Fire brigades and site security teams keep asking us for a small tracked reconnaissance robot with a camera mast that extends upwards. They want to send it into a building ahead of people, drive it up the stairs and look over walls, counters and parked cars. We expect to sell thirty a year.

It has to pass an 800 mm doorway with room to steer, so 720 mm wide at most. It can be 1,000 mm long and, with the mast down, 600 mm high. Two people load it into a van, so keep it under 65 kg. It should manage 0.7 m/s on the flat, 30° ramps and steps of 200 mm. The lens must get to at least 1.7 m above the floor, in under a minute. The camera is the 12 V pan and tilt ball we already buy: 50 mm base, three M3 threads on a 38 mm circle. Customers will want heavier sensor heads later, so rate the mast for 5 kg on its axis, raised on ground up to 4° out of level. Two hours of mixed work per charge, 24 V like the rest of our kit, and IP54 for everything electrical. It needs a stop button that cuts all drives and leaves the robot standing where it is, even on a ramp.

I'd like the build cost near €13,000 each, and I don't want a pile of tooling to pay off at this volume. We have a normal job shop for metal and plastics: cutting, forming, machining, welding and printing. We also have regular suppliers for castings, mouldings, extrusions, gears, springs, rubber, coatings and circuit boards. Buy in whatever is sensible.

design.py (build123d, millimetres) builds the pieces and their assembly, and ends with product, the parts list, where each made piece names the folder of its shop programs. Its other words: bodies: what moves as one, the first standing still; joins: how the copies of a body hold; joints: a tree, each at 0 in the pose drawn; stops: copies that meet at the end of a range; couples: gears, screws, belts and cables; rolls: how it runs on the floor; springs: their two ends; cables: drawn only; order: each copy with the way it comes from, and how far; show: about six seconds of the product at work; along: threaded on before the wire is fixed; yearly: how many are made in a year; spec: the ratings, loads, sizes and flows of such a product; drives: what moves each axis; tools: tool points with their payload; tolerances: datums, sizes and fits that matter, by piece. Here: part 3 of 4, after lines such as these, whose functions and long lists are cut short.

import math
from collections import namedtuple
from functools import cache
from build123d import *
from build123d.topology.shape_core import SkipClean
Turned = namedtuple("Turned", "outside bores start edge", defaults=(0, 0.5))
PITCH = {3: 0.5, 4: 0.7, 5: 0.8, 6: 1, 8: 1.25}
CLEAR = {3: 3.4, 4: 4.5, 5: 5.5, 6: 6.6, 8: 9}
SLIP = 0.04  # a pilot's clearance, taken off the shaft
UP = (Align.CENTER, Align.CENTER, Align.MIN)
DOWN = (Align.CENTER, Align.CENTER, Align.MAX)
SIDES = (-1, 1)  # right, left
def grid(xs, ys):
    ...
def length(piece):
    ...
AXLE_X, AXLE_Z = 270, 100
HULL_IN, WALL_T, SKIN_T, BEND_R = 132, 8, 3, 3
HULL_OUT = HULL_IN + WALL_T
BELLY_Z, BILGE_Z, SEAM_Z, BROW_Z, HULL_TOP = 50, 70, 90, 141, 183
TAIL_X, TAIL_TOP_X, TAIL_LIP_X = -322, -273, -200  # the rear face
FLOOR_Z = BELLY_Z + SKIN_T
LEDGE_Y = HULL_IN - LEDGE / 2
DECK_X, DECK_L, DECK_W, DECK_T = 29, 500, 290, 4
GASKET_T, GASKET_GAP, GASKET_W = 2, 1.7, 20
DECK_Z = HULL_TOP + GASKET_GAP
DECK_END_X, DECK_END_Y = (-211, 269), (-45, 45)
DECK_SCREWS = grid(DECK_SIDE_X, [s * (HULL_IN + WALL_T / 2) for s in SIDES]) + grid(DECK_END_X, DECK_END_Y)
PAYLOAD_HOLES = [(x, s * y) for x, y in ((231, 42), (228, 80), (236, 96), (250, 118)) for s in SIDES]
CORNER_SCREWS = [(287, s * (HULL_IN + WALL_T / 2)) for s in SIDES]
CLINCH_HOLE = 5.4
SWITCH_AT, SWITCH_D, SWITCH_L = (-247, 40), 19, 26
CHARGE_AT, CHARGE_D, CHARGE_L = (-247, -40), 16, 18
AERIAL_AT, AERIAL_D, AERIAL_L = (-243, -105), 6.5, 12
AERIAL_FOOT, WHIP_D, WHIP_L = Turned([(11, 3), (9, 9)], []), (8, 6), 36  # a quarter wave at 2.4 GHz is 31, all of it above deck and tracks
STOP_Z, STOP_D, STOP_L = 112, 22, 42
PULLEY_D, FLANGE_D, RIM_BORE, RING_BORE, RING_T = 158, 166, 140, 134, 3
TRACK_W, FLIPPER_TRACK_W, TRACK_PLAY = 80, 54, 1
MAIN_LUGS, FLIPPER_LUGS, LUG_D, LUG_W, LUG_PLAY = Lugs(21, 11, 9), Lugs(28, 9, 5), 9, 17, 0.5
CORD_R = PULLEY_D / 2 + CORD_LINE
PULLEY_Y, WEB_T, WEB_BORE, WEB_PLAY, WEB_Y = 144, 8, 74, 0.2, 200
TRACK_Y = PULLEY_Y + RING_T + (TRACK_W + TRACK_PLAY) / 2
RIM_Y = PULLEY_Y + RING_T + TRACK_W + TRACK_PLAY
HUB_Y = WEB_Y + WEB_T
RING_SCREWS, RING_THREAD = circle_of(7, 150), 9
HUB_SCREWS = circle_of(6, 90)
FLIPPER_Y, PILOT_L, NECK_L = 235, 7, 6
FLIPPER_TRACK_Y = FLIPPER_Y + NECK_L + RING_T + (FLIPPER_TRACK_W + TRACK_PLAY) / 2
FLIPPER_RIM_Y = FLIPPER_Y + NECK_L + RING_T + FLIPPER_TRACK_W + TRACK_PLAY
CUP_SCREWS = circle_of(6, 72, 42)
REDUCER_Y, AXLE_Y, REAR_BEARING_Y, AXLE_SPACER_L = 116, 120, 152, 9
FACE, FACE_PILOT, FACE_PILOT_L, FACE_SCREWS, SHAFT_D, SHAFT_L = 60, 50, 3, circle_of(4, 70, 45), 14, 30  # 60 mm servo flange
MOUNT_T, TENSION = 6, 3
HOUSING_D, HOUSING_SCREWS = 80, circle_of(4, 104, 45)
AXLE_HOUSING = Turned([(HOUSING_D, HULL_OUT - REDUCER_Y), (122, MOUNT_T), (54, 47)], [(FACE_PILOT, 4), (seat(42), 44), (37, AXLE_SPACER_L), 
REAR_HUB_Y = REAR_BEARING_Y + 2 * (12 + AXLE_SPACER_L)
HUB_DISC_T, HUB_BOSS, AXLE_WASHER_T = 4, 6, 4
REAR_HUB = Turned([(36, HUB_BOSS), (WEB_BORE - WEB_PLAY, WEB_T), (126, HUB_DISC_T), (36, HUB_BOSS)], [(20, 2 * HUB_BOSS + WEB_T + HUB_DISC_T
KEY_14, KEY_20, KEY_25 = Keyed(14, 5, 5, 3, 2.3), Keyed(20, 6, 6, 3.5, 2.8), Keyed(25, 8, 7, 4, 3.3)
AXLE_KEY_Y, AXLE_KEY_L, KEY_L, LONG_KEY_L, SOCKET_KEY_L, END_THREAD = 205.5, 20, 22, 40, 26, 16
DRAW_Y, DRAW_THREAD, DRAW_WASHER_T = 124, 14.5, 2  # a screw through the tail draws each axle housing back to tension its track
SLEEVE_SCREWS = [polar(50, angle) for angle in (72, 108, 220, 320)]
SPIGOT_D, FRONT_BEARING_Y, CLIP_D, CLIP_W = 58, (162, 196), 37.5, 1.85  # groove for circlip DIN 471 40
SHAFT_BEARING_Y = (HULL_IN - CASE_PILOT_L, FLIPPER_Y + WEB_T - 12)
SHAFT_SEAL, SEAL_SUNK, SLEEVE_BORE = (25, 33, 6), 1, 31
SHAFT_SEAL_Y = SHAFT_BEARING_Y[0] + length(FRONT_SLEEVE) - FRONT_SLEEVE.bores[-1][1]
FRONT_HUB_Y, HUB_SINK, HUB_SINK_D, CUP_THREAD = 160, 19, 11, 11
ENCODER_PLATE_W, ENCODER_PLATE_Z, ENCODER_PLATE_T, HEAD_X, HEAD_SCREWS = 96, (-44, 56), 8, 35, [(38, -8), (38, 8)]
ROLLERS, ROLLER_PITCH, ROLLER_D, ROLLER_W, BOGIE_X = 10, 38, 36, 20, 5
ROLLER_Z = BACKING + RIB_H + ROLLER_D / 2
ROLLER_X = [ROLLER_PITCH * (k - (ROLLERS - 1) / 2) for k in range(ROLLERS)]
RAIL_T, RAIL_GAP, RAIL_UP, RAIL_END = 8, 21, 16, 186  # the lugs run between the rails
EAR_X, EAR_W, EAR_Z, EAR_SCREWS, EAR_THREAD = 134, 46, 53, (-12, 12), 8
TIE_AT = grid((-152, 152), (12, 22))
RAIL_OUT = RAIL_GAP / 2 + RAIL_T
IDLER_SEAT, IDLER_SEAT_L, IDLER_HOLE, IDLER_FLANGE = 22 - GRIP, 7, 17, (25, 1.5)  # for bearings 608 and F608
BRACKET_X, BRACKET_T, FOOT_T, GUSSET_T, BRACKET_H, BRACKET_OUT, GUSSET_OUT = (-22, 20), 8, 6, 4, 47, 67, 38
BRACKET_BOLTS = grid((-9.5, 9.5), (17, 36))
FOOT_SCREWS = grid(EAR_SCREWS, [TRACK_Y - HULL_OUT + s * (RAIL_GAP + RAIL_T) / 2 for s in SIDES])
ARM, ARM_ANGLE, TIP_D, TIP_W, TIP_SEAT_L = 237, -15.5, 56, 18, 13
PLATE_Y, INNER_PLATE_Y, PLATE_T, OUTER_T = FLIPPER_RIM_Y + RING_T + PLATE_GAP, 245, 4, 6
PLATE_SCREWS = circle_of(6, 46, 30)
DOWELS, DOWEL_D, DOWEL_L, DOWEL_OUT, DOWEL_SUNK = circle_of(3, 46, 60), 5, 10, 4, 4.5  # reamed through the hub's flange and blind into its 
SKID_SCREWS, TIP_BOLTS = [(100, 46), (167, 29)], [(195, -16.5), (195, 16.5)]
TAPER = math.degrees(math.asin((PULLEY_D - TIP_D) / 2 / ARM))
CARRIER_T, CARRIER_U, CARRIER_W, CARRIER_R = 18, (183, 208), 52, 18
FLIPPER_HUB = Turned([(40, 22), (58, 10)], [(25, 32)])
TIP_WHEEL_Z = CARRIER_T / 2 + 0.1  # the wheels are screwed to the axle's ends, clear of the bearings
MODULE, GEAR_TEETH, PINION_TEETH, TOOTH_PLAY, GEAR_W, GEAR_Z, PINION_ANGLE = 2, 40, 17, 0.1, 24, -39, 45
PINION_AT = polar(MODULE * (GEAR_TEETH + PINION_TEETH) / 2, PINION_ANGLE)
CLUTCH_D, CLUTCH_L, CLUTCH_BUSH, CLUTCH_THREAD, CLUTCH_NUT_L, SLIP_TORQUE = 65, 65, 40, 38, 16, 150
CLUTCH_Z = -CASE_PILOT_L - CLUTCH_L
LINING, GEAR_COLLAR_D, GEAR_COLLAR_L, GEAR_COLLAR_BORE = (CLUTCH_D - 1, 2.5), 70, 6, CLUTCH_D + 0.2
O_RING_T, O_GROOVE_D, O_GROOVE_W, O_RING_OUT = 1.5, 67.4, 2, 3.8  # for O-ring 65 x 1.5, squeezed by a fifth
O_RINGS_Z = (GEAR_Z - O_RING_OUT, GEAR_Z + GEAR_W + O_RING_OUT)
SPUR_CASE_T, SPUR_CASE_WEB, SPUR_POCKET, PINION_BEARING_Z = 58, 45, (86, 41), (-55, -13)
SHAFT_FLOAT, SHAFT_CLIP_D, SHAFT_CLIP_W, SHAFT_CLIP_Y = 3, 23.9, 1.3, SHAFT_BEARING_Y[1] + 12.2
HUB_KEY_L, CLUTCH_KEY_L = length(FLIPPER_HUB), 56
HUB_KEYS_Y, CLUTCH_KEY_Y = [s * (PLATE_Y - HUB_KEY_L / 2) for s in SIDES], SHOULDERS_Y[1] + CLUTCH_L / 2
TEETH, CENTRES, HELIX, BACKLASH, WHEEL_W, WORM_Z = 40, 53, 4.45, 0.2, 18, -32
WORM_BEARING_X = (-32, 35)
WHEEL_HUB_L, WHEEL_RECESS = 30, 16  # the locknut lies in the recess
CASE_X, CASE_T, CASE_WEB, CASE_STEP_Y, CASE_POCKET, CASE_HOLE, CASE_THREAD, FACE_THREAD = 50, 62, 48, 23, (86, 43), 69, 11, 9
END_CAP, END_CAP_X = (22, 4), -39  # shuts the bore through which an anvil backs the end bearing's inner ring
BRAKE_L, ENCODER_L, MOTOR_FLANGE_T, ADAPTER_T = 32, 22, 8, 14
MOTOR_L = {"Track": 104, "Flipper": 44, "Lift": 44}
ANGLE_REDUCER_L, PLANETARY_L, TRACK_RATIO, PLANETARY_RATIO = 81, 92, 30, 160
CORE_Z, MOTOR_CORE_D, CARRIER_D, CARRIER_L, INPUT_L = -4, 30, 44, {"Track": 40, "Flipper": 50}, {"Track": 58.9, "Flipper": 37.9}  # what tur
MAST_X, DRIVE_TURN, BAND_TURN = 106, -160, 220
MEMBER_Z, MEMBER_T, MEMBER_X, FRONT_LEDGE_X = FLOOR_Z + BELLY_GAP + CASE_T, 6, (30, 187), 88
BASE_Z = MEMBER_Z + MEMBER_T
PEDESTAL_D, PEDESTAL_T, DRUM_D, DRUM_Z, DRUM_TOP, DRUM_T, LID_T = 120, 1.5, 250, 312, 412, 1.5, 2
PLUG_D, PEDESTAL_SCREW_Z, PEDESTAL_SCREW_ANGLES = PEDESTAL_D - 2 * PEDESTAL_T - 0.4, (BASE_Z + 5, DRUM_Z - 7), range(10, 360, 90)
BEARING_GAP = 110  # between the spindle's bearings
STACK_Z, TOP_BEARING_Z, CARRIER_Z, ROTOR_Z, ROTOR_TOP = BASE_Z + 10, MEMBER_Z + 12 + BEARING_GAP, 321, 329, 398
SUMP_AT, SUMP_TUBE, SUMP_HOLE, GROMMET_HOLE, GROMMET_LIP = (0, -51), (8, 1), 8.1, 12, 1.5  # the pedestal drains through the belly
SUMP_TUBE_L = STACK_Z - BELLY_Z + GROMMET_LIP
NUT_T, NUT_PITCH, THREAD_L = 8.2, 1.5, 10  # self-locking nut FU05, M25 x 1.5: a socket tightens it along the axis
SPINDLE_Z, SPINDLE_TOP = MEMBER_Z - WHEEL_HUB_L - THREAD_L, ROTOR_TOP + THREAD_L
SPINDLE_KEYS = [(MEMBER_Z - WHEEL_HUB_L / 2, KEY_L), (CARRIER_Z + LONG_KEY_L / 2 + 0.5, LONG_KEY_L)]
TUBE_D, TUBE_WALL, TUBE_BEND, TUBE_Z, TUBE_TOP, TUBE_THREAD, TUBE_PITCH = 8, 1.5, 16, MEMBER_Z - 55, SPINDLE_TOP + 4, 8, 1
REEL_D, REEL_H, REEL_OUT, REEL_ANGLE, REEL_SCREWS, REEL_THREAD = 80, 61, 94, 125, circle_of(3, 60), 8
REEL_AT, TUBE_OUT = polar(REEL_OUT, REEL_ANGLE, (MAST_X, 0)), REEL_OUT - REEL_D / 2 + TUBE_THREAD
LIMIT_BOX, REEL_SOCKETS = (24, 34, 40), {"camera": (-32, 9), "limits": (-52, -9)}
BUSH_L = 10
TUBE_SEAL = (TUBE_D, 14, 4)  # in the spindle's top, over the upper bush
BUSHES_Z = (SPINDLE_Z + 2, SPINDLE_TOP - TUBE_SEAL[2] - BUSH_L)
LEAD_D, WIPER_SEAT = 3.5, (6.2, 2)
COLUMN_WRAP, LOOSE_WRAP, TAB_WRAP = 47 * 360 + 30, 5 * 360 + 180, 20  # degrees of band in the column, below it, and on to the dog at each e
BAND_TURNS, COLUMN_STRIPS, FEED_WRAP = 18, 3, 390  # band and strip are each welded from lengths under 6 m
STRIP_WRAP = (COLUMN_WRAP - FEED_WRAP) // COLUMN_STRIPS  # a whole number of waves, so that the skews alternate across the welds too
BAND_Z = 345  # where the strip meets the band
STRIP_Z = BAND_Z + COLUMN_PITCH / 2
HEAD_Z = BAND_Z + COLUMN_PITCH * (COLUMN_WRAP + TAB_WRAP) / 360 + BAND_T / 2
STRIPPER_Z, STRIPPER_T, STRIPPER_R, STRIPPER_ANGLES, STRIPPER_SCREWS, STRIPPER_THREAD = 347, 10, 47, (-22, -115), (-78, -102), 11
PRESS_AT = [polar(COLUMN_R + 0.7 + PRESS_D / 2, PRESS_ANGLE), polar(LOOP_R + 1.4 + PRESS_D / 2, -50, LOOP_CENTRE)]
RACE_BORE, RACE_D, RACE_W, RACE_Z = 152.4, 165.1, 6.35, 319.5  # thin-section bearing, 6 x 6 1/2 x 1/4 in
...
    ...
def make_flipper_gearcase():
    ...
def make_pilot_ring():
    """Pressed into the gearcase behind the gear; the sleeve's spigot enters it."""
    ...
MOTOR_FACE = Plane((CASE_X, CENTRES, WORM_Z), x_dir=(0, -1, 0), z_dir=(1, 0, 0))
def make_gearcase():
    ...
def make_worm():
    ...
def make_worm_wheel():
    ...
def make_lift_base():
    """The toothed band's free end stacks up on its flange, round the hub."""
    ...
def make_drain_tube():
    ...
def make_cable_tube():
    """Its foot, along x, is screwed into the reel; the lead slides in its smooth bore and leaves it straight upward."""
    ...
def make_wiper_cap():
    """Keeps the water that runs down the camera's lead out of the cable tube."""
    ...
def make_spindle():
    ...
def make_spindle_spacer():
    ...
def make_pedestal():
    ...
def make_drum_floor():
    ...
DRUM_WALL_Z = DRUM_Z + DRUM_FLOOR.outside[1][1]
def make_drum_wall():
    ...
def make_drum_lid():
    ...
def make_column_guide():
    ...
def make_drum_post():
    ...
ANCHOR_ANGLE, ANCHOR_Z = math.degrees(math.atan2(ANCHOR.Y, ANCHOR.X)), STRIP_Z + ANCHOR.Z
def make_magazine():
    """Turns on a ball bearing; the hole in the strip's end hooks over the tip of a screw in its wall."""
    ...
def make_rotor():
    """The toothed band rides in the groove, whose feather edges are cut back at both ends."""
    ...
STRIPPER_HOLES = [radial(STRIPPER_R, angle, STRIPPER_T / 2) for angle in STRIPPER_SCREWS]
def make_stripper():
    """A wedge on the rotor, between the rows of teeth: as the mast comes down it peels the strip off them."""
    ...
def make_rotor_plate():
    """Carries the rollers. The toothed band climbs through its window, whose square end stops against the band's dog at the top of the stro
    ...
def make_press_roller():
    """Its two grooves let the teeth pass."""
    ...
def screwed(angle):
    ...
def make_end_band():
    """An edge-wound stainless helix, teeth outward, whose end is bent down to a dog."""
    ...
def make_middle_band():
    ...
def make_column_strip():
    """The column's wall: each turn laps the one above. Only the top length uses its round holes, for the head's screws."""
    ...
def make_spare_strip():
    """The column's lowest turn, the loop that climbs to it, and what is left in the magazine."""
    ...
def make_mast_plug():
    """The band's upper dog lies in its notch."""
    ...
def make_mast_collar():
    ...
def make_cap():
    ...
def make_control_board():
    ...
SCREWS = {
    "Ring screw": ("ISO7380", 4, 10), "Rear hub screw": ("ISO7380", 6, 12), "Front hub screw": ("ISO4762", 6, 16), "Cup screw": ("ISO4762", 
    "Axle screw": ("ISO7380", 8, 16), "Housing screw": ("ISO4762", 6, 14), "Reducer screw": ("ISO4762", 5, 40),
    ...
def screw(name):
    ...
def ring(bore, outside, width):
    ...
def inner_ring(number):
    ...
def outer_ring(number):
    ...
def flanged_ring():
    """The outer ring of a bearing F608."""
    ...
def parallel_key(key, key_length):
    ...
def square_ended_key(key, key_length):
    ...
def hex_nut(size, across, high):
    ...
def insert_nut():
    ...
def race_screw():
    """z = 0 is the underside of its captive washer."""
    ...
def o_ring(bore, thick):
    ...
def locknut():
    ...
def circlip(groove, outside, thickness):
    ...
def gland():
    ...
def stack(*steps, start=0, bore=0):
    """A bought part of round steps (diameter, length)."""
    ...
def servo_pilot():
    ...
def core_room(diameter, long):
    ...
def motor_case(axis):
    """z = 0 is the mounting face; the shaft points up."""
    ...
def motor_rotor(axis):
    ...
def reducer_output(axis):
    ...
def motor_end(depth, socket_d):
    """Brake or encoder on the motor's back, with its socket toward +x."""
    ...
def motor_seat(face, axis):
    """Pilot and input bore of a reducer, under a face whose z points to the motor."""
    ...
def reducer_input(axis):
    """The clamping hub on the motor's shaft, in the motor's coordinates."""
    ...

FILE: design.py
ANGLE_SEAT = Plane((ANGLE_REDUCER_L, 0, -FACE / 2 - 1), x_dir=(0, 1, 0), z_dir=(1, 0, 0))
PLANETARY_SEAT = Plane((0, 0, -PLANETARY_L), x_dir=(1, 0, 0), z_dir=(0, 0, -1))


def angle_reducer():
    with BuildPart() as part:
        Box(FACE + 2, FACE + 2, FACE + 2, align=DOWN)
        add(servo_pilot())
        with Locations(ANGLE_SEAT):
            Cylinder(FACE / 2, ANGLE_REDUCER_L - FACE / 2, align=DOWN)
            Box(FACE, FACE, ADAPTER_T, align=DOWN)
        motor_seat(ANGLE_SEAT, "Track")
        holes(FACE_SCREWS, 5, 0, 10, ANGLE_SEAT)
        holes(FACE_SCREWS, 5, 0, 12)
        core_room(CARRIER_D, CARRIER_L["Track"])
    return part.part


def planetary_reducer():
    """Three stages in a round case, between two square flanges; a 3 mm driver reaches its screws through the motor's tapped holes."""
    with BuildPart() as part:
        Cylinder(FACE / 2 - 0.2, PLANETARY_L, align=DOWN)
        extrude(flange_outline(), -MOTOR_FLANGE_T)
        extrude(PLANETARY_SEAT * flange_outline(), -ADAPTER_T)
        add(servo_pilot())
        motor_seat(PLANETARY_SEAT, "Flipper")
        holes(FACE_SCREWS, CLEAR[5], 0, MOTOR_FLANGE_T)
        holes(FACE_SCREWS, 5, 0, ADAPTER_T, PLANETARY_SEAT)
        core_room(CARRIER_D, CARRIER_L["Flipper"])
    return part.part


def clutch_hub():
    """Thread, bush, and the flange with its lining."""
    with BuildPart() as part:
        add(stack((CLUTCH_THREAD, GEAR_Z - CLUTCH_Z + 1), (CLUTCH_BUSH - SLIP, GEAR_W - 1), LINING, (CLUTCH_D, 11 - LINING[1]), (31, 1), start=CLUTCH_Z, bore=KEY_25.shaft))
        keyway(KEY_25, CLUTCH_Z, 0)
    return part.part


def clutch_nut():
    """Nut, disc springs, and the pressure plate with its lining."""
    return plain_turned(Turned([(50, CLUTCH_NUT_L), (60, 5), (CLUTCH_D, 8 - LINING[1]), LINING], [(CLUTCH_THREAD, CLUTCH_NUT_L), (CLUTCH_BUSH, 13)], CLUTCH_Z, 0.2))


def reel_socket(name):
    with Locations(REEL_SOCKETS[name]):
        Cylinder(4.5, SOCKET_L, align=UP)


REEL_MOUTH = radial(REEL_D / 2, REEL_ANGLE + 180, TUBE_Z - MEMBER_Z)


def cable_reel():
    with BuildPart() as part:
        Cylinder(REEL_D / 2, REEL_H, align=DOWN)
        reel_socket("camera")
        holes(REEL_SCREWS, 4, 0, REEL_THREAD)
        holes([(0, 0)], TUBE_D, 0, TUBE_THREAD, Plane(REEL_MOUTH))
    return part.part


def limit_switch():
    """Geared to the reel's drum, so that its two cams follow the head's true height."""
    with BuildPart() as part:
        with Locations((-REEL_D / 2 - LIMIT_BOX[0], 0)):
            Box(REEL_D / 2, *LIMIT_BOX[1:], align=(Align.MIN, Align.CENTER, Align.MAX))
        holes([(0, 0)], REEL_D)
        reel_socket("limits")
    return part.part


def socket_place(unit, name):
    end, y, z, _ = unit.sockets[name]
    return Location(Plane((end * unit.size[0] / 2, y, z), z_dir=(end, 0, 0)))


def sockets(unit):
    for name, (*_, diameter) in unit.sockets.items():
        with Locations(socket_place(unit, name)):
            Cylinder(diameter / 2, SOCKET_L, align=UP)


def unit_box(unit, fins=False):
    long, wide, high = unit.size
    with BuildPart() as part:
        Box(long, wide, high, align=UP)
        fillet(part.edges().filter_by(Axis.Z), 2)
        with Locations(*feet(unit)):
            Box(UNIT_FOOT + 2, 10, UNIT_FOOT_T, align=UP)
        holes(feet(unit), CLEAR[3])
        if fins:
            with Locations((0, 0, high)), GridLocations(1, 8, 1, int(wide // 8) - 1):
                Box(long, 4, 5, align=DOWN, mode=Mode.SUBTRACT)
        sockets(unit)
    return part.part


def battery():
    with BuildPart() as part:
        Box(*PACK.size, align=UP)
        fillet(part.edges(), 4)
        sockets(PACK)
    return part.part


def read_head():
    with BuildPart() as part:
        with Locations((HEAD_X, 0, 0)):
            Box(22, 24, 11, align=DOWN)
        holes(HEAD_SCREWS, CLEAR[3])
    return part.part


def camera_base():
    with BuildPart() as part:
        Cylinder(CAMERA_D / 2, CAMERA_SUNK, align=DOWN)
        holes([(0, 0)], 30.1, 0, 12)
        holes(CAMERA_SCREWS, 3, 7 - CAMERA_SUNK, 7)
    return part.part


def camera_cup():
    with BuildPart() as part:
        with Locations((0, 0, -11.9)):
            Cylinder(15, 13, align=UP)
        with Locations((0, 0, 0.4)):
            Cone(CUP_D[0] / 2, CUP_D[1] / 2, CUP_H, align=UP)
        with Locations((0, 0, BALL_Z)):
            Sphere(BALL_D / 2, mode=Mode.SUBTRACT)
        with Locations((0, 0, CUP_H + 62)):
            Cylinder(70, 2 * BALL_D, rotation=(0, 90, 0), mode=Mode.SUBTRACT)
    return part.part


def camera_shell():
    """Two cheeks on a bridge, about the ball's centre; the lens drum tilts between them."""
    with BuildPart() as part:
        Sphere(BALL_D / 2)
        Cylinder(BALL_D / 2 - 2.7, LENS_W + 0.6, rotation=(90, 0, 0), mode=Mode.SUBTRACT)
        with Locations((0, 0, -20.5)):
            Box(BALL_D, LENS_W + 0.6, BALL_D, align=(Align.MIN, Align.CENTER, Align.MIN), mode=Mode.SUBTRACT)
        with Locations((0, 0, 10)):
            Box(BALL_D, LENS_W + 0.6, BALL_D, align=UP, mode=Mode.SUBTRACT)
        Cylinder(4.05, LENS_W + 12.2, rotation=(90, 0, 0), mode=Mode.SUBTRACT)
    return part.part


LENS_SEAT = Plane((BALL_D / 2 - 6, 0, 0), z_dir=(1, 0, 0))


def camera_drum():
    with BuildPart() as part:
        Cylinder(BALL_D / 2 - 3, LENS_W, rotation=(90, 0, 0))
        Cylinder(4, LENS_W + 12, rotation=(90, 0, 0))
        with Locations(LENS_SEAT):
            Cylinder(8, 4.5, align=UP)
            Cylinder(5, 5, align=UP, mode=Mode.SUBTRACT)
    return part.part


# ---- Places
def axle(side, x, y=0, turn=0, z=AXLE_Z):
    """On a cross axle, y out from the centre plane: z points outward, and x is turned up from forward."""
    return Location(Plane((x, side * y, z), x_dir=(math.cos(math.radians(turn)), 0, math.sin(math.radians(turn))), z_dir=(0, side, 0)))


def spots(places, points, z=0, down=False):
    return [place * Pos(x, y, z) * Rot(X=180 * down) for place in places for x, y in points]


def levels(places, *heights):
    return [place * Pos(Z=z) for place in places for z in heights]


def in_mesh(run, lugs, wheel, wanted, arm=0, creep=0):
    """The turn of a pulley, nearest to the one wanted, at which its grooves take the track's lugs."""
    _, _, meets, wrap, _ = wraps(run)[wheel]
    lug = min((angle for _, angle in lug_places(run, lugs, creep)), key=lambda angle: abs((angle - meets - wrap / 2 + 180) % 360 - 180))
    turn, step = lug + arm - 180 / lugs.grooves, 360 / lugs.grooves
    return turn + step * round((wanted - turn) / step)


# Each track is drawn round until its lugs meet the grooves of the pulley that drives it.
REAR_TURN = 0
MAIN_CREEP = math.radians(REAR_TURN - in_mesh(MAIN_RUN, MAIN_LUGS, 0, REAR_TURN)) * CORD_R
FRONT_TURN = in_mesh(MAIN_RUN, MAIN_LUGS, 3, 9, creep=MAIN_CREEP)
FLIPPER_CREEP = math.radians(FRONT_TURN - in_mesh(FLIPPER_RUN, FLIPPER_LUGS, 0, FRONT_TURN, ARM_ANGLE)) * CORD_R
HULL = [Location()]
REAR = [axle(s, -AXLE_X) for s in SIDES]
REAR_WHEELS = [axle(s, -AXLE_X, turn=REAR_TURN) for s in SIDES]
FRONT = [Location(Plane((AXLE_X, 0, AXLE_Z), x_dir=(-s, 0, 0), z_dir=(0, s, 0))) for s in SIDES]
FRONT_WHEELS = [axle(s, AXLE_X, turn=FRONT_TURN) for s in SIDES]

ARMS = [axle(s, AXLE_X, turn=ARM_ANGLE) for s in SIDES]
TIPS = spots(ARMS, [(ARM, 0)], FLIPPER_TRACK_Y)
BOGIES = [Location(Plane((BOGIE_X, s * TRACK_Y, ROLLER_Z), x_dir=(1, 0, 0), z_dir=(0, -1, 0))) for s in SIDES]
ROLLER_AXES = spots(BOGIES, grid(ROLLER_X, [0]))
BRACKETS = [Pos(BOGIE_X + end * EAR_X, s * HULL_OUT, EAR_Z) * Rot(Z=90 - 90 * s) for s in SIDES for end in SIDES]
DRAWS = [Pos(TAIL_X, s * DRAW_Y, AXLE_Z) * Rot(Y=-90) for s in SIDES]
MAST = Pos(MAST_X, 0, 0)
BANDS = MAST * Rot(Z=BAND_TURN)
LIFT_FRAME = MAST * Rot(Z=DRIVE_TURN)
HEAD = BANDS * Rot(Z=COLUMN_WRAP + TAB_WRAP)
SPUR_CASE, WORM_CASE = FRONT[1] * Pos(Z=HULL_IN), LIFT_FRAME * Pos(Z=MEMBER_Z)
CLUTCH = ARMS[1] * Pos(Z=HULL_IN)
PINION_PLACE = SPUR_CASE * Pos(*PINION_AT) * Rot(Z=PINION_ANGLE + 180)
GEARHEAD = SPUR_CASE * Location(REDUCER_FACE) * Rot(X=180)
WHEEL_TURN = BAND_TURN - DRIVE_TURN  # the key lies under the start of the rotor's groove
WORM_PLACE = WORM_CASE * Location(MOTOR_FACE) * Pos(Z=-CASE_X) * Rot(Z=TEETH * WHEEL_TURN)
REDUCERS = levels(REAR, REDUCER_Y)
MOTORS = {"Track": [place * Location(ANGLE_SEAT) * Rot(X=180) * Rot(Z=90 + 90 * s) for place, s in zip(REDUCERS, SIDES)],
          "Flipper": [GEARHEAD * Pos(Z=-PLANETARY_L)], "Lift": [WORM_CASE * Location(MOTOR_FACE) * Rot(X=180) * Rot(Z=90)]}
REEL = Pos(*REEL_AT, MEMBER_Z)
CAMERA = MAST * Pos(Z=CAP_Z + CAP_H)
BALL = CAMERA * Rot(Z=CAMERA_HEADING) * Pos(Z=BALL_Z)
TRAY_TOP = TRAY_Z + TRAY_T
BOARD_PLACE, PACK_PLACE = Pos(BOARD_X, 0, TRAY_TOP + STANDOFF_L), Pos(BATTERY_X, 0, FLOOR_Z + CRADLE_T)
*DRIVER_PLACES, FUSE_PLACE, CONTACTOR_PLACE = spots(HULL, [*TRACK_DRIVERS_AT, FUSE_BLOCK_AT, CONTACTOR_AT], TRAY_TOP)
AUX_PLACE, COMPUTER_PLACE, RADIO_PLACE = Pos(*AUX_DRIVER_AT, BASE_Z), Pos(*COMPUTER_AT, BASE_Z), Pos(*RADIO_AT, BASE_Z) * Rot(Z=90)
SENSOR = FRONT[0] * Pos(Z=HULL_IN - ENCODER_PLATE_T)
SWITCH, CHARGE, AERIAL = spots(HULL, [SWITCH_AT, CHARGE_AT, AERIAL_AT], HULL_TOP)
STOP = Pos(TAIL_X, 0, STOP_Z) * Rot(Y=-90)


def both_faces(places, z):
    """At z on each side of the middle, pointing outward."""
    return [place * Rot(Y=turn) * Pos(Z=z) for place in places for turn in (0, 180)]


if __name__ == "__main__":
    side_plate, ledge, rail, roller, roller_axle, tie = make_side_plate(), make_ledge(), make_roller_rail(), make_roller(), make_roller_axle(), make_rail_tie()
    main_pulley, flipper_pulley, flange_ring, rear_hub, front_hub = make_main_pulley(), make_flipper_pulley(), make_flange_ring(), make_rear_hub(), make_front_hub()
    housing, rear_axle, axle_spacer, sleeve = make_axle_housing(), make_rear_axle(), make_axle_spacer(), make_front_sleeve()
    main_track, flipper_track, bracket_a, bracket_b = make_main_track(), make_flipper_track(), make_bracket_a(), make_bracket_b()
    plate, inner_plate, skid_a, skid_b, carrier, flipper_hub = make_flipper_plate(), make_inner_plate(), make_skid_a(), make_skid_b(), make_tip_carrier(), make_flipper_hub()
    tip_wheel, tip_axle, inner_post, outer_post = make_tip_wheel(), make_tip_axle(), make_inner_post(), make_outer_post()
    post, press_roller, centre_roller = make_drum_post(), make_press_roller(), make_centre_roller()
    clutch_seal, washer_screw = o_ring(CLUTCH_D, O_RING_T), race_screw()
    reducer, brake, encoder = angle_reducer(), motor_end(BRAKE_L, 14), motor_end(ENCODER_L, 10)
    track_motor, driver, key_20, hub_key, nut = motor_case("Track"), unit_box(DRIVER, True), parallel_key(KEY_20, AXLE_KEY_L), square_ended_key(KEY_25, HUB_KEY_L), locknut()
    clinch_nut, stud, roller_pin = stack((CLINCH_HOLE, 0.9), (7.9, 2), start=-0.9, bore=4), stack((4, 16)), stack((6, 11), (8, 50), (13, 5.5), start=-11)
    main_cord, flipper_cord = cord(MAIN_RUN, TRACK_W), cord(FLIPPER_RUN, FLIPPER_TRACK_W)
    end_band, column_strip, skid_z = make_end_band(), make_column_strip(), INNER_PLATE_Y + PLATE_T
    assembly = Compound(children=[
        *[Location(Plane.XZ.offset(-y)) * side_plate for y in (-HULL_IN, HULL_OUT)],  # Side plate
        Pos() * make_floor(),  # Floor-1
        Pos() * make_nose(),  # Nose-1
        Pos() * make_tail(),  # Tail-1
        *[Pos(x, s * LEDGE_Y, z) * ledge for x, z in ((REAR_LEDGE_X, TRAY_Z), (FRONT_LEDGE_X, MEMBER_Z)) for s in SIDES],  # Ledge
        Pos(BATTERY_X, 0, FLOOR_Z) * make_battery_cradle(),  # Battery cradle-1
        *[at * clinch_nut for at in spots(HULL, grid(DECK_END_X, DECK_END_Y), HULL_TOP - SKIN_T, True)],  # Clinch nut
        Pos(Z=HULL_TOP - (GASKET_T - GASKET_GAP) / 2) * make_deck_gasket(),  # Deck gasket-1
        Pos(Z=DECK_Z) * make_deck(),  # Deck-1
        *[at * screw("Deck screw") for at in spots(HULL, DECK_SCREWS, DECK_Z + DECK_T)],  # Deck screw
        *[at * screw("Blanking screw") for at in spots(HULL, PAYLOAD_HOLES, DECK_Z + DECK_T)],  # Blanking screw
        *[at * screw("Corner screw") for at in spots(HULL, CORNER_SCREWS, HULL_TOP)],  # Corner screw
        *[at * housing for at in REDUCERS],  # Axle housing
        *[at * screw("Housing screw") for at in spots(REAR, HOUSING_SCREWS, HULL_OUT + MOUNT_T)],  # Housing screw
        *[at * outer_ring("6004") for at in levels(REAR, REAR_BEARING_Y, REAR_BEARING_Y + 12 + AXLE_SPACER_L)],  # Axle bearing outer
        *[at * inner_ring("6004") for at in levels(REAR, REAR_BEARING_Y, REAR_BEARING_Y + 12 + AXLE_SPACER_L)],  # Axle bearing inner
        *[at * axle_spacer for at in levels(REAR, REAR_BEARING_Y + 12, REAR_HUB_Y - AXLE_SPACER_L)],  # Axle spacer
        *[at * ring(25, 42, 7) for at in levels(REAR, REDUCER_Y + length(AXLE_HOUSING) - 7.5)],  # Axle seal
        *[at * rear_axle for at in levels(REAR_WHEELS, AXLE_Y)],  # Rear axle
        *[at * key_20 for at in levels(REAR_WHEELS, AXLE_KEY_Y)],  # Axle key
        *[at * rear_hub for at in levels(REAR_WHEELS, REAR_HUB_Y)],  # Rear hub
        *[at * screw("Rear hub screw") for at in spots(REAR_WHEELS, HUB_SCREWS, HUB_Y + HUB_DISC_T)],  # Rear hub screw
        *[at * ring(8.4, 23, AXLE_WASHER_T) for at in levels(REAR, REAR_HUB_Y + length(REAR_HUB))],  # Axle washer
        *[at * screw("Axle screw") for at in levels(REAR, REAR_HUB_Y + length(REAR_HUB) + AXLE_WASHER_T)],  # Axle screw
        *[at * ring(5.3, 12, DRAW_WASHER_T) for at in DRAWS],  # Draw washer
        *[at * screw("Draw screw") for at in levels(DRAWS, DRAW_WASHER_T)],  # Draw screw
        *[at * reducer for at in REDUCERS],  # Track reducer
        *[at * reducer_output("Track") for at in levels(REAR_WHEELS, REDUCER_Y)],  # Track reducer output
        *[at * reducer_input("Track") for at in MOTORS["Track"]],  # Track reducer input
        *[at * screw("Reducer screw") for at in spots(REAR, FACE_SCREWS, HULL_OUT + MOUNT_T)],  # Reducer screw
        *[at * track_motor for at in MOTORS["Track"]],  # Track motor
        *[at * motor_rotor("Track") for at in MOTORS["Track"]],  # Track motor rotor
        *[at * brake for at in levels(MOTORS["Track"], -MOTOR_L["Track"])],  # Track brake
        *[at * encoder for at in levels(MOTORS["Track"], -MOTOR_L["Track"] - BRAKE_L)],  # Track encoder
        *[at * screw("Motor screw") for at in spots(MOTORS["Track"] + MOTORS["Lift"] + MOTORS["Flipper"], FACE_SCREWS, -MOTOR_FLANGE_T, True)],  # Motor screw
        *[at * main_pulley for at in levels(REAR_WHEELS + FRONT_WHEELS, PULLEY_Y)],  # Main pulley
        *[at * flipper_pulley for at in levels(FRONT_WHEELS, FLIPPER_Y)],  # Flipper pulley
        *[at * flange_ring for at in levels(REAR_WHEELS + FRONT_WHEELS, RIM_Y) + levels(FRONT_WHEELS, FLIPPER_RIM_Y)],  # Flange ring
        *[at * screw("Ring screw") for at in spots(levels(REAR_WHEELS + FRONT_WHEELS, RIM_Y) + levels(FRONT_WHEELS, FLIPPER_RIM_Y), RING_SCREWS, RING_T)],  # Ring screw
        *[axle(-1, 0, -s * TRACK_Y) * main_track for s in SIDES],  # Main track
        *[axle(-1, AXLE_X, -s * FLIPPER_TRACK_Y, ARM_ANGLE) * flipper_track for s in SIDES],  # Flipper track
        *[axle(-1, 0, -s * TRACK_Y) * main_cord for s in SIDES],  # Main cord
        *[axle(-1, AXLE_X, -s * FLIPPER_TRACK_Y, ARM_ANGLE) * flipper_cord for s in SIDES],  # Flipper cord
        *[at * sleeve for at in levels(FRONT, HULL_IN)],  # Front sleeve
        *[at * screw("Sleeve screw") for at in spots(FRONT, SLEEVE_SCREWS, HULL_OUT + MOUNT_T)],  # Sleeve screw
        *[at * outer_ring("6005") for at in levels(FRONT, SHAFT_BEARING_Y[0]) + levels(FRONT, SHAFT_BEARING_Y[1])],  # Shaft bearing outer
        *[at * inner_ring("6005") for at in levels(FRONT, SHAFT_BEARING_Y[0]) + levels(FRONT, SHAFT_BEARING_Y[1])],  # Shaft bearing inner
        *[at * ring(*SHAFT_SEAL) for at in levels(FRONT, SHAFT_SEAL_Y)],  # Shaft seal
        *[at * outer_ring("6908") for at in levels(FRONT, *FRONT_BEARING_Y)],  # Hub bearing outer
        *[at * inner_ring("6908") for at in levels(FRONT, *FRONT_BEARING_Y)],  # Hub bearing inner
        *[at * circlip(CLIP_D, 46, 1.75) for at in levels(FRONT, HULL_IN + CLIP_Z)],  # Circlip
        *[at * front_hub for at in levels(FRONT_WHEELS, FRONT_HUB_Y)],  # Front hub
        *[at * screw("Front hub screw") for at in spots(FRONT_WHEELS, HUB_SCREWS, FLIPPER_Y - HUB_SINK)],  # Front hub screw
        *[at * screw("Cup screw") for at in spots(FRONT_WHEELS, CUP_SCREWS, FLIPPER_Y + WEB_T)],  # Cup screw
        *[BRACKETS[k] * bracket_a for k in (1, 2)],  # Bracket A
        *[BRACKETS[k] * bracket_b for k in (0, 3)],  # Bracket B
        *[at * Pos(x, BRACKET_T, z) * Rot(X=-90) * screw("Bracket bolt") for at in BRACKETS for x, z in BRACKET_BOLTS],  # Bracket bolt
        *[at * screw("Rail screw") for at in spots(BRACKETS, FOOT_SCREWS, FOOT_T)],  # Rail screw
        *[at * rail for at in both_faces(BOGIES, RAIL_GAP / 2)],  # Roller rail
        *[at * tie for at in spots(BOGIES, TIE_AT, -RAIL_GAP / 2)],  # Rail tie
        *[at * screw("Tie screw") for at in both_faces(spots(BOGIES, TIE_AT), RAIL_OUT)],  # Tie screw
        *[at * outer_ring("608") for at in both_faces(ROLLER_AXES, RAIL_OUT - IDLER_SEAT_L)],  # Idler bearing outer
        *[at * inner_ring("608") for at in both_faces(ROLLER_AXES, RAIL_OUT - IDLER_SEAT_L)],  # Idler bearing inner
        *[at * flanged_ring() for at in both_faces(TIPS, CARRIER_T / 2 - IDLER_SEAT_L)],  # Tip bearing outer
        *[at * inner_ring("608") for at in both_faces(TIPS, CARRIER_T / 2 - IDLER_SEAT_L)],  # Tip bearing inner
        *[at * roller_axle for at in ROLLER_AXES],  # Roller axle
        *[at * roller for at in both_faces(ROLLER_AXES, RAIL_OUT)],  # Roller
        *[at * centre_roller for at in ROLLER_AXES],  # Centre roller
        ARMS[1] * make_flipper_shaft(),  # Flipper shaft-1
        ARMS[1] * Pos(Z=SHAFT_CLIP_Y) * circlip(SHAFT_CLIP_D, 30, 1.2),  # Shaft circlip-1
        *[at * hub_key for at in levels(ARMS[1:], *HUB_KEYS_Y)],  # Hub key
        ARMS[1] * Pos(Z=CLUTCH_KEY_Y) * parallel_key(KEY_25, CLUTCH_KEY_L),  # Clutch key-1
        FRONT[0] * Pos(Z=HULL_IN) * make_encoder_plate(),  # Encoder plate-1
        SENSOR * read_head(),  # Flipper angle sensor-1
        *[at * screw("Sensor screw") for at in spots(FRONT[:1], HEAD_SCREWS, HULL_IN - ENCODER_PLATE_T - 11, True)],  # Sensor screw
        FRONT[0] * Pos(Z=HULL_IN - ENCODER_PLATE_T - 11) * ring(28.05, 46, 10),  # Magnet ring-1
        *[at * flipper_hub for at in levels(ARMS, PLATE_Y - length(FLIPPER_HUB))],  # Flipper hub
        *[at * ring(0, DOWEL_D, DOWEL_L) for at in spots(ARMS, DOWELS, PLATE_Y + DOWEL_OUT - DOWEL_L)],  # Hub dowel
        *[at * plate for at in levels(ARMS, PLATE_Y)],  # Flipper plate
        *[at * inner_plate for at in levels(ARMS, INNER_PLATE_Y)],  # Inner plate
        *[at * screw("Plate screw") for at in spots(ARMS, PLATE_SCREWS, PLATE_Y + OUTER_T)],  # Plate screw
        *[at * screw("Shaft screw") for at in levels(ARMS, PLATE_Y + OUTER_T)],  # Shaft screw
        *[at * Rot(Z=-TAPER) * Pos(0, PULLEY_D / 2, skid_z) * skid_a for at in ARMS],  # Skid A
        *[at * Rot(Z=TAPER) * Pos(0, -PULLEY_D / 2, skid_z) * skid_b for at in ARMS],  # Skid B
        *[at * screw("Skid screw") for at in spots(ARMS, BOTH_SKIDS, PLATE_Y + OUTER_T) + spots(ARMS, BOTH_SKIDS, INNER_PLATE_Y, True)],  # Skid screw
        *[at * carrier for at in levels(ARMS, FLIPPER_TRACK_Y - CARRIER_T / 2)],  # Tip carrier
        *[at * inner_post for at in spots(ARMS, TIP_BOLTS, skid_z)],  # Inner post
        *[at * outer_post for at in spots(ARMS, TIP_BOLTS, FLIPPER_TRACK_Y + CARRIER_T / 2)],  # Outer post
        *[at * ring(6.4, 18, 1.6) for at in spots(ARMS, TIP_BOLTS, PLATE_Y + OUTER_T)],  # Tip washer
        *[at * screw("Tip bolt") for at in spots(ARMS, TIP_BOLTS, PLATE_Y + OUTER_T + 1.6)],  # Tip bolt
        *[at * insert_nut() for at in spots(ARMS, TIP_BOLTS, INNER_PLATE_Y, True)],  # Tip nut
        *[at * tip_axle for at in TIPS],  # Tip axle
        *[at * tip_wheel for at in both_faces(TIPS, TIP_WHEEL_Z)],  # Tip wheel
        *[at * screw("Tip screw") for at in both_faces(TIPS, TIP_WHEEL_Z + TIP_W - 1)],  # Tip screw
        SPUR_CASE * make_flipper_gearcase(),  # Flipper gearcase-1
        SPUR_CASE * make_pilot_ring(),  # Pilot ring-1
        CLUTCH * clutch_hub(),  # Clutch hub-1
        CLUTCH * clutch_nut(),  # Clutch nut-1
        SPUR_CASE * Rot(Z=PINION_ANGLE + 180 / GEAR_TEETH) * make_flipper_gear(),  # Flipper gear-1
        *[at * clutch_seal for at in levels([CLUTCH], *O_RINGS_Z)],  # Clutch seal
        PINION_PLACE * make_flipper_pinion(),  # Flipper pinion-1
        PINION_PLACE * Pos(Z=PINION_BEARING_Z[0]) * outer_ring("6905"),  # Pinion bearing outer-1
        PINION_PLACE * Pos(Z=PINION_BEARING_Z[0]) * inner_ring("6905"),  # Pinion bearing inner-1
        PINION_PLACE * Pos(Z=PINION_BEARING_Z[1]) * ring(12 + SLIP, 18, 12),  # Needle bearing-1
        WORM_CASE * make_gearcase(),  # Gearcase-1
        WORM_PLACE * make_worm(),  # Worm-1
        WORM_CASE * Rot(Z=WHEEL_TURN) * make_worm_wheel(),  # Worm wheel-1
        WORM_PLACE * Pos(Z=WORM_BEARING_X[0]) * outer_ring("7201"),  # Worm end bearing outer-1
        WORM_PLACE * Pos(Z=WORM_BEARING_X[0]) * inner_ring("7201"),  # Worm end bearing inner-1
        WORM_PLACE * Pos(Z=END_CAP_X) * ring(0, *END_CAP),  # Worm end cap-1
        WORM_PLACE * Pos(Z=WORM_BEARING_X[1]) * outer_ring("6005"),  # Worm bearing outer-1
        WORM_PLACE * Pos(Z=WORM_BEARING_X[1]) * inner_ring("6005"),  # Worm bearing inner-1
        GEARHEAD * planetary_reducer(),  # Flipper reducer-1
        PINION_PLACE * Pos(Z=-SPUR_CASE_T) * reducer_output("Flipper"),  # Flipper reducer output-1
        MOTORS["Flipper"][0] * reducer_input("Flipper"),  # Flipper reducer input-1
        MOTORS["Flipper"][0] * motor_case("Flipper"),  # Flipper motor-1
        MOTORS["Flipper"][0] * motor_rotor("Flipper"),  # Flipper motor rotor-1
        *[at * screw("Gearhead screw") for at in spots([GEARHEAD], FACE_SCREWS, -MOTOR_FLANGE_T, True)],  # Gearhead screw
        MOTORS["Flipper"][0] * Pos(Z=-MOTOR_L["Flipper"]) * brake,  # Flipper brake-1
        MOTORS["Flipper"][0] * Pos(Z=-MOTOR_L["Flipper"] - BRAKE_L) * encoder,  # Flipper encoder-1
        MOTORS["Lift"][0] * motor_case("Lift"),  # Lift motor-1
        WORM_PLACE * Pos(Z=CASE_X) * Rot(X=180) * motor_rotor("Lift"),  # Lift motor rotor-1
        MOTORS["Lift"][0] * Pos(Z=-MOTOR_L["Lift"]) * brake,  # Lift brake-1
        MOTORS["Lift"][0] * Pos(Z=-MOTOR_L["Lift"] - BRAKE_L) * encoder,  # Lift encoder-1
        Pos(Z=MEMBER_Z) * make_crossmember(),  # Crossmember-1
        *[at * screw("Member screw") for at in spots(HULL, MEMBER_SCREWS, BASE_Z)],  # Member screw
        WORM_CASE * make_lift_base(),  # Lift base-1
        Pos(*DRAIN_AT, STACK_Z - SUMP_TUBE_L) * make_drain_tube(),  # Drain tube-1
        Pos(*DRAIN_AT, BELLY_Z) * stack((15, GROMMET_LIP), (GROMMET_HOLE, SKIN_T), (13.2, 2 * GROMMET_LIP, 11), start=-GROMMET_LIP, bore=7.5),  # Drain grommet-1
        *[at * screw("Base screw") for at in spots(HULL, LIFT_SCREWS, STACK_Z)],  # Base screw
        *[at * outer_ring("7005") for at in levels([MAST], MEMBER_Z, TOP_BEARING_Z)],  # Spindle bearing outer
        *[at * inner_ring("7005") for at in levels([MAST], MEMBER_Z, TOP_BEARING_Z)],  # Spindle bearing inner
        MAST * Pos(Z=TOP_BEARING_Z - BEARING_GAP) * make_spindle_spacer(),  # Spindle spacer-1
        MAST * Pos(Z=TOP_BEARING_Z + 13) * ring(30, 47, 7),  # Spindle seal-1
        *[at * ring(TUBE_D + 0.2, 14, BUSH_L) for at in levels([MAST], *BUSHES_Z)],  # Cable bush
        MAST * Pos(Z=SPINDLE_TOP - TUBE_SEAL[2]) * ring(*TUBE_SEAL),  # Tube seal-1
        MAST * Pos(Z=TUBE_Z) * Rot(Z=REEL_ANGLE) * make_cable_tube(),  # Cable tube-1
        MAST * Pos(Z=TUBE_TOP) * make_wiper_cap(),  # Wiper cap-1
        MAST * Pos(Z=TUBE_TOP + WIPER_SEAT[1] / 2) * o_ring(LEAD_D, O_RING_T),  # Lead wiper-1
        REEL * cable_reel(),  # Cable reel-1
        REEL * limit_switch(),  # Limit switch-1
        *[at * screw("Reel screw") for at in spots([REEL], REEL_SCREWS, MEMBER_T)],  # Reel screw
        BANDS * Pos(Z=SPINDLE_Z) * make_spindle(),  # Spindle-1
        BANDS * Pos(Z=SPINDLE_KEYS[0][0]) * parallel_key(KEY_25, KEY_L),  # Key-1
        BANDS * Pos(Z=SPINDLE_KEYS[1][0]) * parallel_key(KEY_25, LONG_KEY_L),  # Long key-1
        *[at * nut for at in levels([MAST], MEMBER_Z - WHEEL_HUB_L - NUT_T, ROTOR_TOP)],  # Locknut
        LIFT_FRAME * Pos(Z=BASE_Z) * make_pedestal(),  # Pedestal-1
        *[LIFT_FRAME * radial(PEDESTAL_D / 2, angle, z) * screw("Pedestal screw") for z in PEDESTAL_SCREW_Z for angle in PEDESTAL_SCREW_ANGLES],  # Pedestal screw
        LIFT_FRAME * Pos(Z=DRUM_Z) * make_drum_floor(),  # Drum floor-1
        LIFT_FRAME * Pos(Z=DRUM_WALL_Z) * make_drum_wall(),  # Drum wall-1
        LIFT_FRAME * Pos(Z=DRUM_TOP - LID_T) * make_drum_lid(),  # Drum lid-1
        LIFT_FRAME * Pos(Z=GUIDE_Z) * make_column_guide(),  # Column guide-1
        *[at * stud for at in spots([LIFT_FRAME], POSTS, DRUM_TOP, True)],  # Lid stud
        *[at * post for at in spots([LIFT_FRAME], POSTS, DRUM_Z + DRUM_FLOOR_T)],  # Drum post
        *[at * screw("Post screw") for at in spots([LIFT_FRAME], POSTS, DRUM_Z, True)],  # Post screw
        MAST * Pos(Z=RACE_Z) * outer_ring("race"),  # Magazine bearing outer-1
        MAST * Pos(Z=RACE_Z) * inner_ring("race"),  # Magazine bearing inner-1
        BANDS * Pos(Z=RACE_Z) * make_magazine(),  # Magazine-1
        *[at * washer_screw for at in spots([BANDS], OUTER_RACE_SCREWS, RACE_Z, True) + spots([LIFT_FRAME], INNER_RACE_SCREWS, RACE_Z + RACE_W)],  # Race screw
        BANDS * radial(MAGAZINE_D / 2, ANCHOR_ANGLE, ANCHOR_Z) * screw("Anchor screw"),  # Anchor screw-1
        BANDS * Pos(Z=CARRIER_Z) * make_rotor_plate(),  # Rotor plate-1
        BANDS * Pos(Z=ROTOR_Z) * make_rotor(),  # Rotor-1
        BANDS * Pos(Z=STRIPPER_Z) * make_stripper(),  # Stripper-1
        *[BANDS * Pos(Z=STRIPPER_Z) * at * screw("Stripper screw") for at in STRIPPER_HOLES],  # Stripper screw
        *[at * press_roller for at in spots([BANDS], PRESS_AT, ROTOR_Z + 0.1)],  # Press roller
        *[at * roller_pin for at in spots([BANDS], PRESS_AT, ROTOR_Z)],  # Roller pin
        *[BANDS * Pos(Z=BAND_Z) * at * end_band for at in (screwed(-LOOSE_WRAP), screwed(COLUMN_WRAP) * Rot(X=180))],  # End band
        BANDS * Pos(Z=BAND_Z) * screwed(360 * BAND_TURNS - LOOSE_WRAP) * make_middle_band(),  # Middle band-1

        BANDS * Pos(Z=STRIP_Z) * make_spare_strip(),  # Spare strip-1
        *[BANDS * Pos(Z=STRIP_Z) * screwed(STRIP_WRAP * k) * column_strip for k in range(COLUMN_STRIPS)],  # Column strip
        HEAD * Pos(Z=HEAD_Z) * make_mast_plug(),  # Mast plug-1
        HEAD * Pos(Z=CAP_Z - MAST_PLUG.bores[-1][1]) * Rot(X=180) * gland(),  # Lead gland-1
        *[HEAD * radial(MAST_PLUG.outside[0][0] / 2, angle, HEAD_Z + z) * ring(3.2, 9, 1) for angle, z in SPACERS_AT],  # Collar spacer
        HEAD * Pos(Z=HEAD_Z) * make_mast_collar(),  # Mast collar-1
        *[HEAD * radial(COLLAR_D / 2, angle, HEAD_Z + z) * screw("Collar screw") for angle, z in HEAD_SCREWS_AT],  # Collar screw
        HEAD * Pos(Z=CAP_Z) * make_cap(),  # Cap-1
        *[at * screw("Camera screw") for at in spots([HEAD], CAMERA_SCREWS, CAP_Z - MAST_PLUG.bores[-1][1], True)],  # Camera screw
        HEAD * Pos(Z=CAP_Z + CAP_H) * camera_base(),  # Camera base-1
        CAMERA * Rot(Z=CAMERA_HEADING) * camera_cup(),  # Camera cup-1
        BALL * camera_shell(),  # Camera shell-1
        BALL * camera_drum(),  # Camera drum-1
        BALL * Location(LENS_SEAT) * ring(0, 10, 4),  # Camera lens-1
        PACK_PLACE * battery(),  # Battery-1
        Pos(BATTERY_X, 0, TRAY_Z - PAD_T) * make_battery_pad(),  # Battery pad-1
        Pos(Z=TRAY_Z) * make_tray(),  # Tray-1
        *[at * screw("Tray screw") for at in spots(HULL, TRAY_SCREWS, TRAY_TOP)],  # Tray screw
        *[at * ring(3, STANDOFF_D, TRAY_T + STANDOFF_L) for at in spots(HULL, STANDOFFS, TRAY_Z)],  # Standoff
        BOARD_PLACE * make_control_board(),  # Control board-1
        *[at * screw("Board screw") for at in spots(HULL, STANDOFFS, TRAY_TOP + STANDOFF_L + BOARD_T)],  # Board screw
        *[at * driver for at in DRIVER_PLACES],  # Track driver
        AUX_PLACE * unit_box(AUX_DRIVER, True),  # Flipper and lift driver-1
        FUSE_PLACE * unit_box(FUSE_BLOCK),  # Fuse block-1
        CONTACTOR_PLACE * unit_box(CONTACTOR),  # Contactor-1
        COMPUTER_PLACE * unit_box(COMPUTER, True),  # Computer-1
        RADIO_PLACE * unit_box(RADIO),  # Radio-1
        *[at * screw("Unit screw") for at in spots(HULL, TRAY_UNIT_SCREWS, TRAY_TOP + UNIT_FOOT_T) + spots(HULL, MEMBER_UNIT_SCREWS, BASE_Z + UNIT_FOOT_T)],  # Unit screw
        SWITCH * stack((SWITCH_D, SWITCH_L), (22, 2), (15, 1.5), start=-SWITCH_L),  # Main switch-1
        CHARGE * stack((CHARGE_D, CHARGE_L), (19, 2), (16, 5), start=-CHARGE_L),  # Charge socket-1
        AERIAL * stack((AERIAL_D, AERIAL_L), *AERIAL_FOOT.outside, start=-AERIAL_L),  # Aerial-1
        AERIAL * Pos(Z=length(AERIAL_FOOT)) * stack((WHIP_D[0], WHIP_L, WHIP_D[1])),  # Aerial whip-1
        STOP * stack((STOP_D, STOP_L), (29, 3), (18, 4), (32, 8), start=-STOP_L),  # Stop button-1
        SWITCH * Pos(Z=-SKIN_T - 3) * hex_nut(SWITCH_D, 23, 3),  # Switch nut-1
        CHARGE * Pos(Z=-SKIN_T - 3) * hex_nut(CHARGE_D, 19, 3),  # Socket nut-1
        AERIAL * Pos(Z=-SKIN_T - 2) * hex_nut(AERIAL_D, 9, 2),  # Aerial nut-1
        STOP * Pos(Z=-SKIN_T - 5) * hex_nut(STOP_D, 27, 5),  # Stop nut-1
    ])


# ---- The product
def n(name, *numbers):
    return [f"{name}-{k}" for k in numbers]


def lot(name, count, index=0):
    """The index-th set of so many copies."""
    return n(name, *range(count * index + 1, count * (index + 1) + 1))


def each(names, index=0):
    return [f"{name}-{index + 1}" for name in names]


def point(place, x=0, y=0, z=0):
    return [round(v, 3) for v in (place * Pos(x, y, z)).position]


def way(place, x=0, y=0, z=1):
    return [round(v, 5) for v in (place * Pos(x, y, z)).position - place.position]


def made(material, finish, *names, **more):
    return {name: {"folder": name.lower().replace(" ", "_"), "material": material, "finish": finish, **more} for name in names}


def bought(what, material, finish, grams, **more):
    """The parts of one unit, with the weight of each."""
    return {name: {"bought": what, "material": material, "finish": finish, "grams": weight, **more} for name, weight in grams.items()}


def thread(size, start, end, male=False, pitch=None):
    return {"male": male, "d": size, "pitch": pitch or PITCH[size], "from": start, "to": end}


def face_threads(face, depth):
    return [thread(5, point(Location(face), x, y), point(Location(face), x, y, -depth)) for x, y in FACE_SCREWS]


def servo(axis, watts, grams):
    return bought(f"servo motor 24 V {watts} W 3000 rpm with spring brake and multi-turn absolute encoder", "aluminium 6061-T6", "black paint",
                  {f"{axis} motor": grams, f"{axis} motor rotor": round(grams / 3), f"{axis} brake": 300, f"{axis} encoder": 80})


def panel_part(name, nut_name, what, finish, grams, size, pitch, long, nut_high):
    return {**bought(what, "brass C360", finish, {name: grams}, threads=[thread(size, [0, 0, 0], [0, 0, -long], True, pitch)]),
            **bought(f"panel nut M{size}x{pitch}", "brass C360", "nickel", {nut_name: round(size**2 * nut_high / 250, 1)}, threads=[thread(size, [0, 0, 0], [0, 0, nut_high], False, pitch)])}


ALU, SHEET_ALU, STAINLESS, ACETAL = "aluminium 6061-T6", "aluminium 5052-H32", "stainless steel 304", "acetal (POM)"
BLACK, ANODISED, BRIGHT = "#232326 paint", "#2b2b30 anodised aluminium", "aluminium"
CAMERA_NAME = "pan and tilt ball camera 12 V 6 W with geared stepper actuators"
ANGLE_NAME, PLANETARY_NAME = f"right-angle planetary reducer 60 mm {TRACK_RATIO}:1", f"three-stage planetary reducer 60 mm {PLANETARY_RATIO}:1, 44 N m rated, 70 peak"
REEL_NAME = f"spring cable reel, {REEL_LEAD / 1000:g} m of 3.5 mm lead, with four-way slip ring and geared two-cam limit switch"
AERIAL_NAME = "quarter-wave whip aerial 2.4 GHz on SMA bulkhead"
PIECES = {
    **made(SHEET_ALU, BLACK, "Side plate", "Floor", "Nose", "Tail", "Battery cradle"),
    **made(ALU, BLACK, "Ledge"),
    **made(ALU, "polished aluminium", "Deck"),
    **made(ALU, BRIGHT, "Crossmember", "Tray", "Encoder plate", "Gearcase", "Flipper gearcase", "Pilot ring", "Drum floor", "Drum post", "Mast plug", "Drain tube"),
    **made(ALU, "anodised aluminium", "Lift base", "Magazine"),
    **made(ALU, ANODISED, "Main pulley", "Flipper pulley", "Flange ring", "Front hub", "Axle housing", "Roller rail", "Rail tie", "Bracket A", "Bracket B", "Tip carrier", "Inner post", "Outer post", "Rotor plate"),
    **made(ALU, "#4a4a52 anodised aluminium", "Flipper plate", "Inner plate"),
    **made("aluminium 7075-T6", ANODISED, "Front sleeve", "Flipper hub", "Rear hub"),
    **made("alloy steel 42CrMo4", "nickel", "Flipper shaft", "Rear axle", "Spindle"),
    **made("alloy steel 42CrMo4", "blackened steel", "Worm"),
    **made("case-hardening steel 16MnCr5", "steel", "Flipper gear", "Flipper pinion"),
    **made("stainless steel 303", "stainless steel", "Roller axle", "Tip axle", "Axle spacer"),
    **made("phosphor bronze", "bronze", "Worm wheel", "Press roller"),
    **made(ACETAL, "#262628 plastic", "Roller", "Tip wheel", "Skid A", "Skid B", "Column guide", "Rotor", "Stripper", "Wiper cap"),
    **made(ACETAL, "white plastic", "Cap"),
    **made(STAINLESS, "stainless steel", "Pedestal", "Mast collar", "Cable tube"),
    **made("stainless spring steel 301", "stainless steel", "End band", "Middle band", "Spare strip", "Column strip", flexible=True),
    **made(SHEET_ALU, "white paint", "Drum wall"),
    **made(SHEET_ALU, "polished aluminium", "Drum lid"),
    **made("rubber NR", "black rubber", "Main track", "Flipper track"),
    **made("rubber NBR", "black rubber", "Deck gasket"),
    **made("foam", "dark grey foam", "Battery pad"),
    **made("FR4", "green", "Control board"),
    **made(ACETAL, "#d8d8d2 plastic", "Centre roller"),
    **made(ALU, BRIGHT, "Spindle spacer"),
    **{name: {"bought": f"{standard} M{size}x{shank}", "finish": "blackened steel" if name == "Skid screw" else "stainless steel"} for name, (standard, size, shank) in SCREWS.items()},
    **{f"{name} {part}": {"bought": f"BEARING {number}"} for part in ("inner", "outer") for name, number in (("Axle bearing", 6004), ("Worm bearing", 6005))},
    **bought("sealed ball bearing 6005-2RS, 25 x 47 x 12", "bearing steel 100Cr6", "steel", {"Shaft bearing inner": 28, "Shaft bearing outer": 52}),
    **bought("sealed ball bearing 608-2RS, 8 x 22 x 7", "bearing steel 100Cr6", "steel", {"Idler bearing inner": 4, "Idler bearing outer": 8}),
    **bought("flanged ball bearing F608-2RS, 8 x 22 x 7", "bearing steel 100Cr6", "steel", {"Tip bearing inner": 4, "Tip bearing outer": 9}),
    **bought("angular contact ball bearing 7201 B, 12 x 32 x 10", "bearing steel 100Cr6", "steel", {"Worm end bearing inner": 12, "Worm end bearing outer": 24}),
    **bought("sealed ball bearing 6908-2RS, 40 x 62 x 12", "bearing steel 100Cr6", "steel", {"Hub bearing inner": 40, "Hub bearing outer": 72}),
    **bought("angular contact ball bearing 7005, 25 x 47 x 12", "bearing steel 100Cr6", "steel", {"Spindle bearing inner": 27, "Spindle bearing outer": 50}),
    **bought("sealed ball bearing 6905-2RS, 25 x 42 x 9", "bearing steel 100Cr6", "steel", {"Pinion bearing inner": 15, "Pinion bearing outer": 27}),
    **bought("drawn cup needle bearing HK1212, 12 x 18 x 12", "bearing steel 100Cr6", "steel", {"Needle bearing": 9}),
    **bought("thin-section four-point ball bearing SA060XP0, stainless, 152.4 x 165.1 x 6.35", "stainless steel 420", "stainless steel", {"Magazine bearing inner": 50, "Magazine bearing outer": 77}),
    **bought(f"hub of friction torque limiter {CLUTCH_D} mm, bore 25, set to {SLIP_TORQUE} N m", "steel C45", "blackened steel", {"Clutch hub": 480},
             threads=[thread(CLUTCH_THREAD, [0, 0, CLUTCH_Z], [0, 0, GEAR_Z - 4], True, NUT_PITCH)]),
    **bought(f"adjusting nut, disc springs and pressure plate of friction torque limiter {CLUTCH_D} mm", "steel C45", "blackened steel", {"Clutch nut": 240},
             threads=[thread(CLUTCH_THREAD, [0, 0, CLUTCH_Z], [0, 0, CLUTCH_Z + CLUTCH_NUT_L], False, NUT_PITCH)]),
    **bought("radial shaft seal 25 x 42 x 7", "rubber NBR", "black rubber", {"Axle seal": 12}),
    **bought("radial shaft seal 25 x 33 x 6", "rubber NBR", "black rubber", {"Shaft seal": 5}),
    **bought("gearbox end cap seal EC 22 x 4", "rubber NBR", "black rubber", {"Worm end cap": 3}),
    **bought("radial shaft seal 30 x 47 x 7", "rubber NBR", "black rubber", {"Spindle seal": 14}),
    **bought("plain bush 8 x 14 x 10", "PTFE", "white plastic", {"Cable bush": 2}),
    **bought("radial shaft seal 8 x 14 x 4", "rubber NBR", "black rubber", {"Tube seal": 1}),
    **bought("push-in grommet 7.5 x 12 for a 3 mm panel", "rubber EPDM", "black rubber", {"Drain grommet": 1}),
    **bought("endless woven aramid belt 78 x 0.8, rubber-dipped", "fabric", "black fabric", {"Main cord": 100}),
    **bought("endless woven aramid belt 52 x 0.8, rubber-dipped", "fabric", "black fabric", {"Flipper cord": 35}),
    **bought("circlip DIN 471 40", "spring steel", "blackened steel", {"Circlip": 6}, flexible=True),
    **bought("circlip DIN 471 25", "spring steel", "blackened steel", {"Shaft circlip": 2}, flexible=True),
    **bought("parallel key DIN 6885 B 8 x 7 x 32", "steel C45", "steel", {"Hub key": 14}),
    **bought("parallel key DIN 6885 8 x 7 x 56", "steel C45", "steel", {"Clutch key": 24}),
    **bought("parallel key DIN 6885 6 x 6 x 20", "steel C45", "steel", {"Axle key": 5}),
    **bought("parallel key DIN 6885 8 x 7 x 22", "steel C45", "steel", {"Key": 9}),
    **bought("parallel key DIN 6885 8 x 7 x 40", "steel C45", "steel", {"Long key": 17}),
    **bought("heavy washer DIN 6340 8.4", "steel C45", "blackened steel", {"Axle washer": 11}),
    **bought("bonded sealing washer 5.3 x 12 x 2", STAINLESS, "stainless steel", {"Draw washer": 1}),
    **bought("thick washer DIN 7349 3.2", STAINLESS, "stainless steel", {"Collar spacer": 0.4}),
    **bought("large washer DIN 9021 6.4", STAINLESS, "stainless steel", {"Tip washer": 3}),
    **bought("self-locking bearing nut FU05 M25x1.5 with all-metal friction ring", "steel C45", "steel", {"Locknut": 30}, threads=[thread(25, [0, 0, 0], [0, 0, NUT_T], False, NUT_PITCH)]),
    **bought("shoulder screw ISO 7379 8 x 50, M6", STAINLESS, "stainless steel", {"Roller pin": 27}, threads=[thread(6, [0, 0, 0], [0, 0, -11], True)]),
    **bought("flush self-clinching stud M4x16", STAINLESS, "stainless steel", {"Lid stud": 2}, threads=[thread(4, [0, 0, 2], [0, 0, 16], True)]),
    **bought("button screw M3x6 with captive 9 mm washer", STAINLESS, "stainless steel", {"Race screw": 0.9}, threads=[thread(3, [0, 0, 0], [0, 0, RACE_WASHER[1] - 6], True)]),
    "Clutch seal": {"bought": f"ORING {CLUTCH_D}x{O_RING_T}", "material": "rubber NBR"},
    "Lead wiper": {"bought": f"ORING {LEAD_D}x{O_RING_T}", "material": "rubber NBR"},
    "Clinch nut": {"bought": "CLINCH M4"}, "Standoff": {"bought": f"STANDOFF M3x{TRAY_T + STANDOFF_L}"},
    "Hub dowel": {"bought": f"ISO2338 {DOWEL_D}x{DOWEL_L}"}, "Lead gland": {"bought": f"GLAND M{GLAND_D}"}, "Tip nut": {"bought": "ISO7040 M6", "finish": "stainless steel"},
    **servo("Track", 400, 850), **servo("Flipper", 100, 300), **servo("Lift", 100, 300),
    **bought(ANGLE_NAME, ALU, "aluminium", {"Track reducer": 900}, threads=face_threads(Plane.XY, 12) + face_threads(ANGLE_SEAT, 10)),
    **bought(ANGLE_NAME, "steel C45", "steel", {"Track reducer output": 300, "Track reducer input": 120}),
    **bought(PLANETARY_NAME, ALU, "aluminium", {"Flipper reducer": 700}, threads=face_threads(PLANETARY_SEAT, ADAPTER_T)),
    **bought(PLANETARY_NAME, "steel C45", "steel", {"Flipper reducer output": 520, "Flipper reducer input": 80}),
    **bought(REEL_NAME, ALU, "black paint", {"Cable reel": 400},
             threads=[thread(TUBE_D, point(REEL_MOUTH), point(REEL_MOUTH, z=-TUBE_THREAD), False, TUBE_PITCH), *[thread(4, [x, y, 0], [x, y, -REEL_THREAD]) for x, y in REEL_SCREWS]]),
    **bought(REEL_NAME, "PA6-GF30", "yellow plastic", {"Limit switch": 50}),
    **bought("absolute magnetic encoder read head 5 V", ALU, "black paint", {"Flipper angle sensor": 20}),
